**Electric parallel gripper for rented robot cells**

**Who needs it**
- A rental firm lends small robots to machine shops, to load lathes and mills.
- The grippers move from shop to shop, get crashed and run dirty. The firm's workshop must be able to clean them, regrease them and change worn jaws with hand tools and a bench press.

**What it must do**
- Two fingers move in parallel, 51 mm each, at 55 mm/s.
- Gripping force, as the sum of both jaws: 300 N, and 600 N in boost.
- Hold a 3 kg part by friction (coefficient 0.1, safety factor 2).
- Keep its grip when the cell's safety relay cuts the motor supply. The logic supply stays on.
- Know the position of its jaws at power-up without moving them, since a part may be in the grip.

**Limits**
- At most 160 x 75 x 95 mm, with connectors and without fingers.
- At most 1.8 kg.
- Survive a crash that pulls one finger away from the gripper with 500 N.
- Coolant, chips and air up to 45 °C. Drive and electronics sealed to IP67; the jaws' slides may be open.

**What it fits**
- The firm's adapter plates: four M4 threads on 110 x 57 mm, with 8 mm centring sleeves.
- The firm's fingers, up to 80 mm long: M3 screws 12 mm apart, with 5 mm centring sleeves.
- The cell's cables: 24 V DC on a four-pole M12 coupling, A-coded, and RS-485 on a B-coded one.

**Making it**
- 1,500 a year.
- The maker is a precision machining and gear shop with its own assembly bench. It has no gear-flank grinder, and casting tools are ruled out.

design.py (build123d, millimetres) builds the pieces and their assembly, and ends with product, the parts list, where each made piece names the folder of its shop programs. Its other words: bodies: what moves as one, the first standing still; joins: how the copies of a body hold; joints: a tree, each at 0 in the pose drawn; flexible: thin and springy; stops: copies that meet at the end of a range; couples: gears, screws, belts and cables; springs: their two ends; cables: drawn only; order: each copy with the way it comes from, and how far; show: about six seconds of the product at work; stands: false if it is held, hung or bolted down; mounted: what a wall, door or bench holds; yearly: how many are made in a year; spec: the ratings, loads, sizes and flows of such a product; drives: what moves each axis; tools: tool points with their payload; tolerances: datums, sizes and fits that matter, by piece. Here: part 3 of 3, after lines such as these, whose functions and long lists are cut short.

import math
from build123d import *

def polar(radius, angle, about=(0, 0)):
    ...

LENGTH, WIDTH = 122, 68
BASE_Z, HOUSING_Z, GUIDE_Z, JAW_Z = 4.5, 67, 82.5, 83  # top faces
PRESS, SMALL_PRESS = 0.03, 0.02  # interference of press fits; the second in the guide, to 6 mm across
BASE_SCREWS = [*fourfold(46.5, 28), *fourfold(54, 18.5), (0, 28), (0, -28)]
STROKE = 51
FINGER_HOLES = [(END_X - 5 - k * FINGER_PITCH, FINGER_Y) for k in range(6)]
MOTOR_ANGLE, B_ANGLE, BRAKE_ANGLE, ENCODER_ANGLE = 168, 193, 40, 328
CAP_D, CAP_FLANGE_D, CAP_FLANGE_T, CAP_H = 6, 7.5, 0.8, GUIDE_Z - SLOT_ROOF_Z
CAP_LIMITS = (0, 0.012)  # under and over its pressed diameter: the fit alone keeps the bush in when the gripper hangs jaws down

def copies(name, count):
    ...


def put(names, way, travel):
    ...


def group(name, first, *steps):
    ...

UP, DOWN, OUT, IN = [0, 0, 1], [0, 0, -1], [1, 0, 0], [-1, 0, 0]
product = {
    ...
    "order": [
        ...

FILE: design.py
        put("@brake", DOWN, 45),
        put(copies("Brake screw", 4), DOWN, 35),
        group("gear A", "Pinion A-1", put("Wheel A-1", DOWN, 10), put("Gear bush-1", DOWN, 10), put("Gear bush-2", UP, 10)),
        group("gear B", "Pinion shaft B-1", put("Wheel B-1", DOWN, 20),
              put(["B bearing outer-1", "B bearing inner-1"], DOWN, 8), put(["B bearing outer-2", "B bearing inner-2"], UP, 8)),
        group("drum", "Coupling drum-1", put("Drum bush-1", DOWN, 10), put(copies("Spring block", 4), UP, 15)),
        # Wheel B reaches between wheel A and the drum, so both shafts are lowered together.
        group("gear train", "Output shaft-1", put("Coupling hub-1", DOWN, 55), put("Shaft seal-1", UP, 18), put("@drum", DOWN, 45), put("@gear A", DOWN, 30),
              put(["Main bearing outer-1", "Main bearing inner-1"], DOWN, 15), put("Encoder pinion-1", DOWN, 12), put("@gear B", [*polar(1, B_ANGLE), 0], 25)),
        put("@gear train", UP, 50),
        group("encoder board", "Encoder board-1", put("Encoder socket-1", DOWN, 5)),
        # The collet is pressed on first; the hairspring's inner end is then pinned in it.
        group("spindle", "Encoder spindle-1", put("Hairspring collet-1", UP, 12), put("Hairspring-1", UP, 12), put("Magnet-1", DOWN, 5)),
        # A tube backs the lower bearing's inner ring as the spindle is pressed in; the upper bearing follows, pressed on both rings at once.
        group("encoder", "Encoder carrier-1",
              put(["Encoder bearing outer-1", "Encoder bearing inner-1"], UP, 10), put("@spindle", DOWN, 18),
              put(["Encoder bearing outer-2", "Encoder bearing inner-2"], UP, 10), put("Spindle clip-1", IN, 10), put("Encoder idler-1", DOWN, 10), put("Idler screw-1", DOWN, 14),
              put("@encoder board", DOWN, 6), put(copies("Encoder board screw", 2), DOWN, 8)),
        # The hairspring is wound by one turn of the idler, which is held until its teeth are in mesh.
        put("@encoder", DOWN, 30),
        put(copies("Carrier screw", 2), DOWN, 32),
        put("Guide gasket-1", UP, 25),
        group("guide", "Guide-1", put("Journal bush-1", UP, 8), put("Jaw-1", OUT, 75), put("Jaw-2", IN, 75), put(copies("Stop pin", 2), DOWN, 12),
              put(copies("Guide dowel", 2), DOWN, 12)),
        # The guide is carried by a plate that is pinned in the seats of its centre bar and of both jaws, which keeps the jaws at their open stops.
        # It slides down its dowels; the brake is held open, so that the chamfers of the teeth can turn the pinion into mesh.
        put("@guide", UP, 35),
        *[group(f"guide screw {k}", f"Guide screw-{k}", put(f"Screw seal-{k}", DOWN, 12)) for k in (1, 2, 3, 4)],
        put([f"@guide screw {k}" for k in (1, 2, 3, 4)], UP, 30),
        group("power board", "Power board-1", put(["Motor socket-1", "Brake socket-1", "Encoder socket-2"], IN, 5), put("Socket strip-1", OUT, 5)),
        put("Thermal pad-1", OUT, 32),
        put("@power board", OUT, 32),
        put([*copies("Standoff", 2), "Board screw-1"], OUT, 30),
        group("control board", "Control board-1", put("Pin header-1", IN, 5),
              *[put([f"{unit}-1", f"{unit} insert-1", *copies(f"{unit} contact", 4)], OUT, 6) for unit in ("Bus socket", "Power plug")],
              put(copies("Panel seal", 2), OUT, 25)),
        put("@control board", OUT, 22),
        put(["Board screw-2", "Board screw-3"], OUT, 18),
        put("Cover gasket-1", OUT, 25),
        group("cover", "End cover-1", put(copies("Light pipe", 3), OUT, 10)),
        put("@cover", OUT, 28),
        put([*copies("Cover screw", 4), "Earth screw-1"], OUT, 14),
        put(["Panel nut-1", "Socket nut-1"], OUT, 22),
        group("service plug", "Service plug-1", put("Service seal-1", IN, 8)),
        put("@service plug", OUT, 8),
        put("Cable holder-1", DOWN, 15),
        put(copies("Holder screw", 2), DOWN, 22),
        put(["Motor plug-1", "Brake plug-1", *copies("Encoder plug", 2)], DOWN, 18),
        group("base", "Base-1", put("Base gasket-1", UP, 5)),
        put("@base", DOWN, 10),
        put(copies("Base screw", len(BASE_SCREWS)), DOWN, 14),
    ],
    "show": [{"move": {"grip": STROKE}, "seconds": 1.4}, {"light": True, "seconds": 0.6}, {"move": {"grip": 20}, "seconds": 1},
             {"move": {"grip": 32}, "seconds": 1.2}, {"move": {"grip": 0}, "seconds": 1.4}],
    "tolerances": {"Journal bush": {"features": [{"at": [(CAP_D + SMALL_PRESS) / 2, 0, CAP_H / 2], "size": list(CAP_LIMITS)}]}},
    "stands": False,
    "mounted": ["Base-1"],
    "spec": {"size": [LENGTH + 18.5, WIDTH, JAW_Z], "grams": 1500, "volts": 24, "watts": 72, "ip": 40,  # the open guide; the sealed chambers are IP67
             "loads": [{"joint": "grip", "newtons": 300}, {"joint": "front jaw", "newtons": 300}, {"on": "Jaw-1", "newtons": 500, "way": UP, "at": [*FINGER_HOLES[2], JAW_Z]}],
             "work": [{"drive": "grip", "by": "motor", "out": "front jaw", "travel": STROKE, "newtons": 300, "rated": 600}]},
}
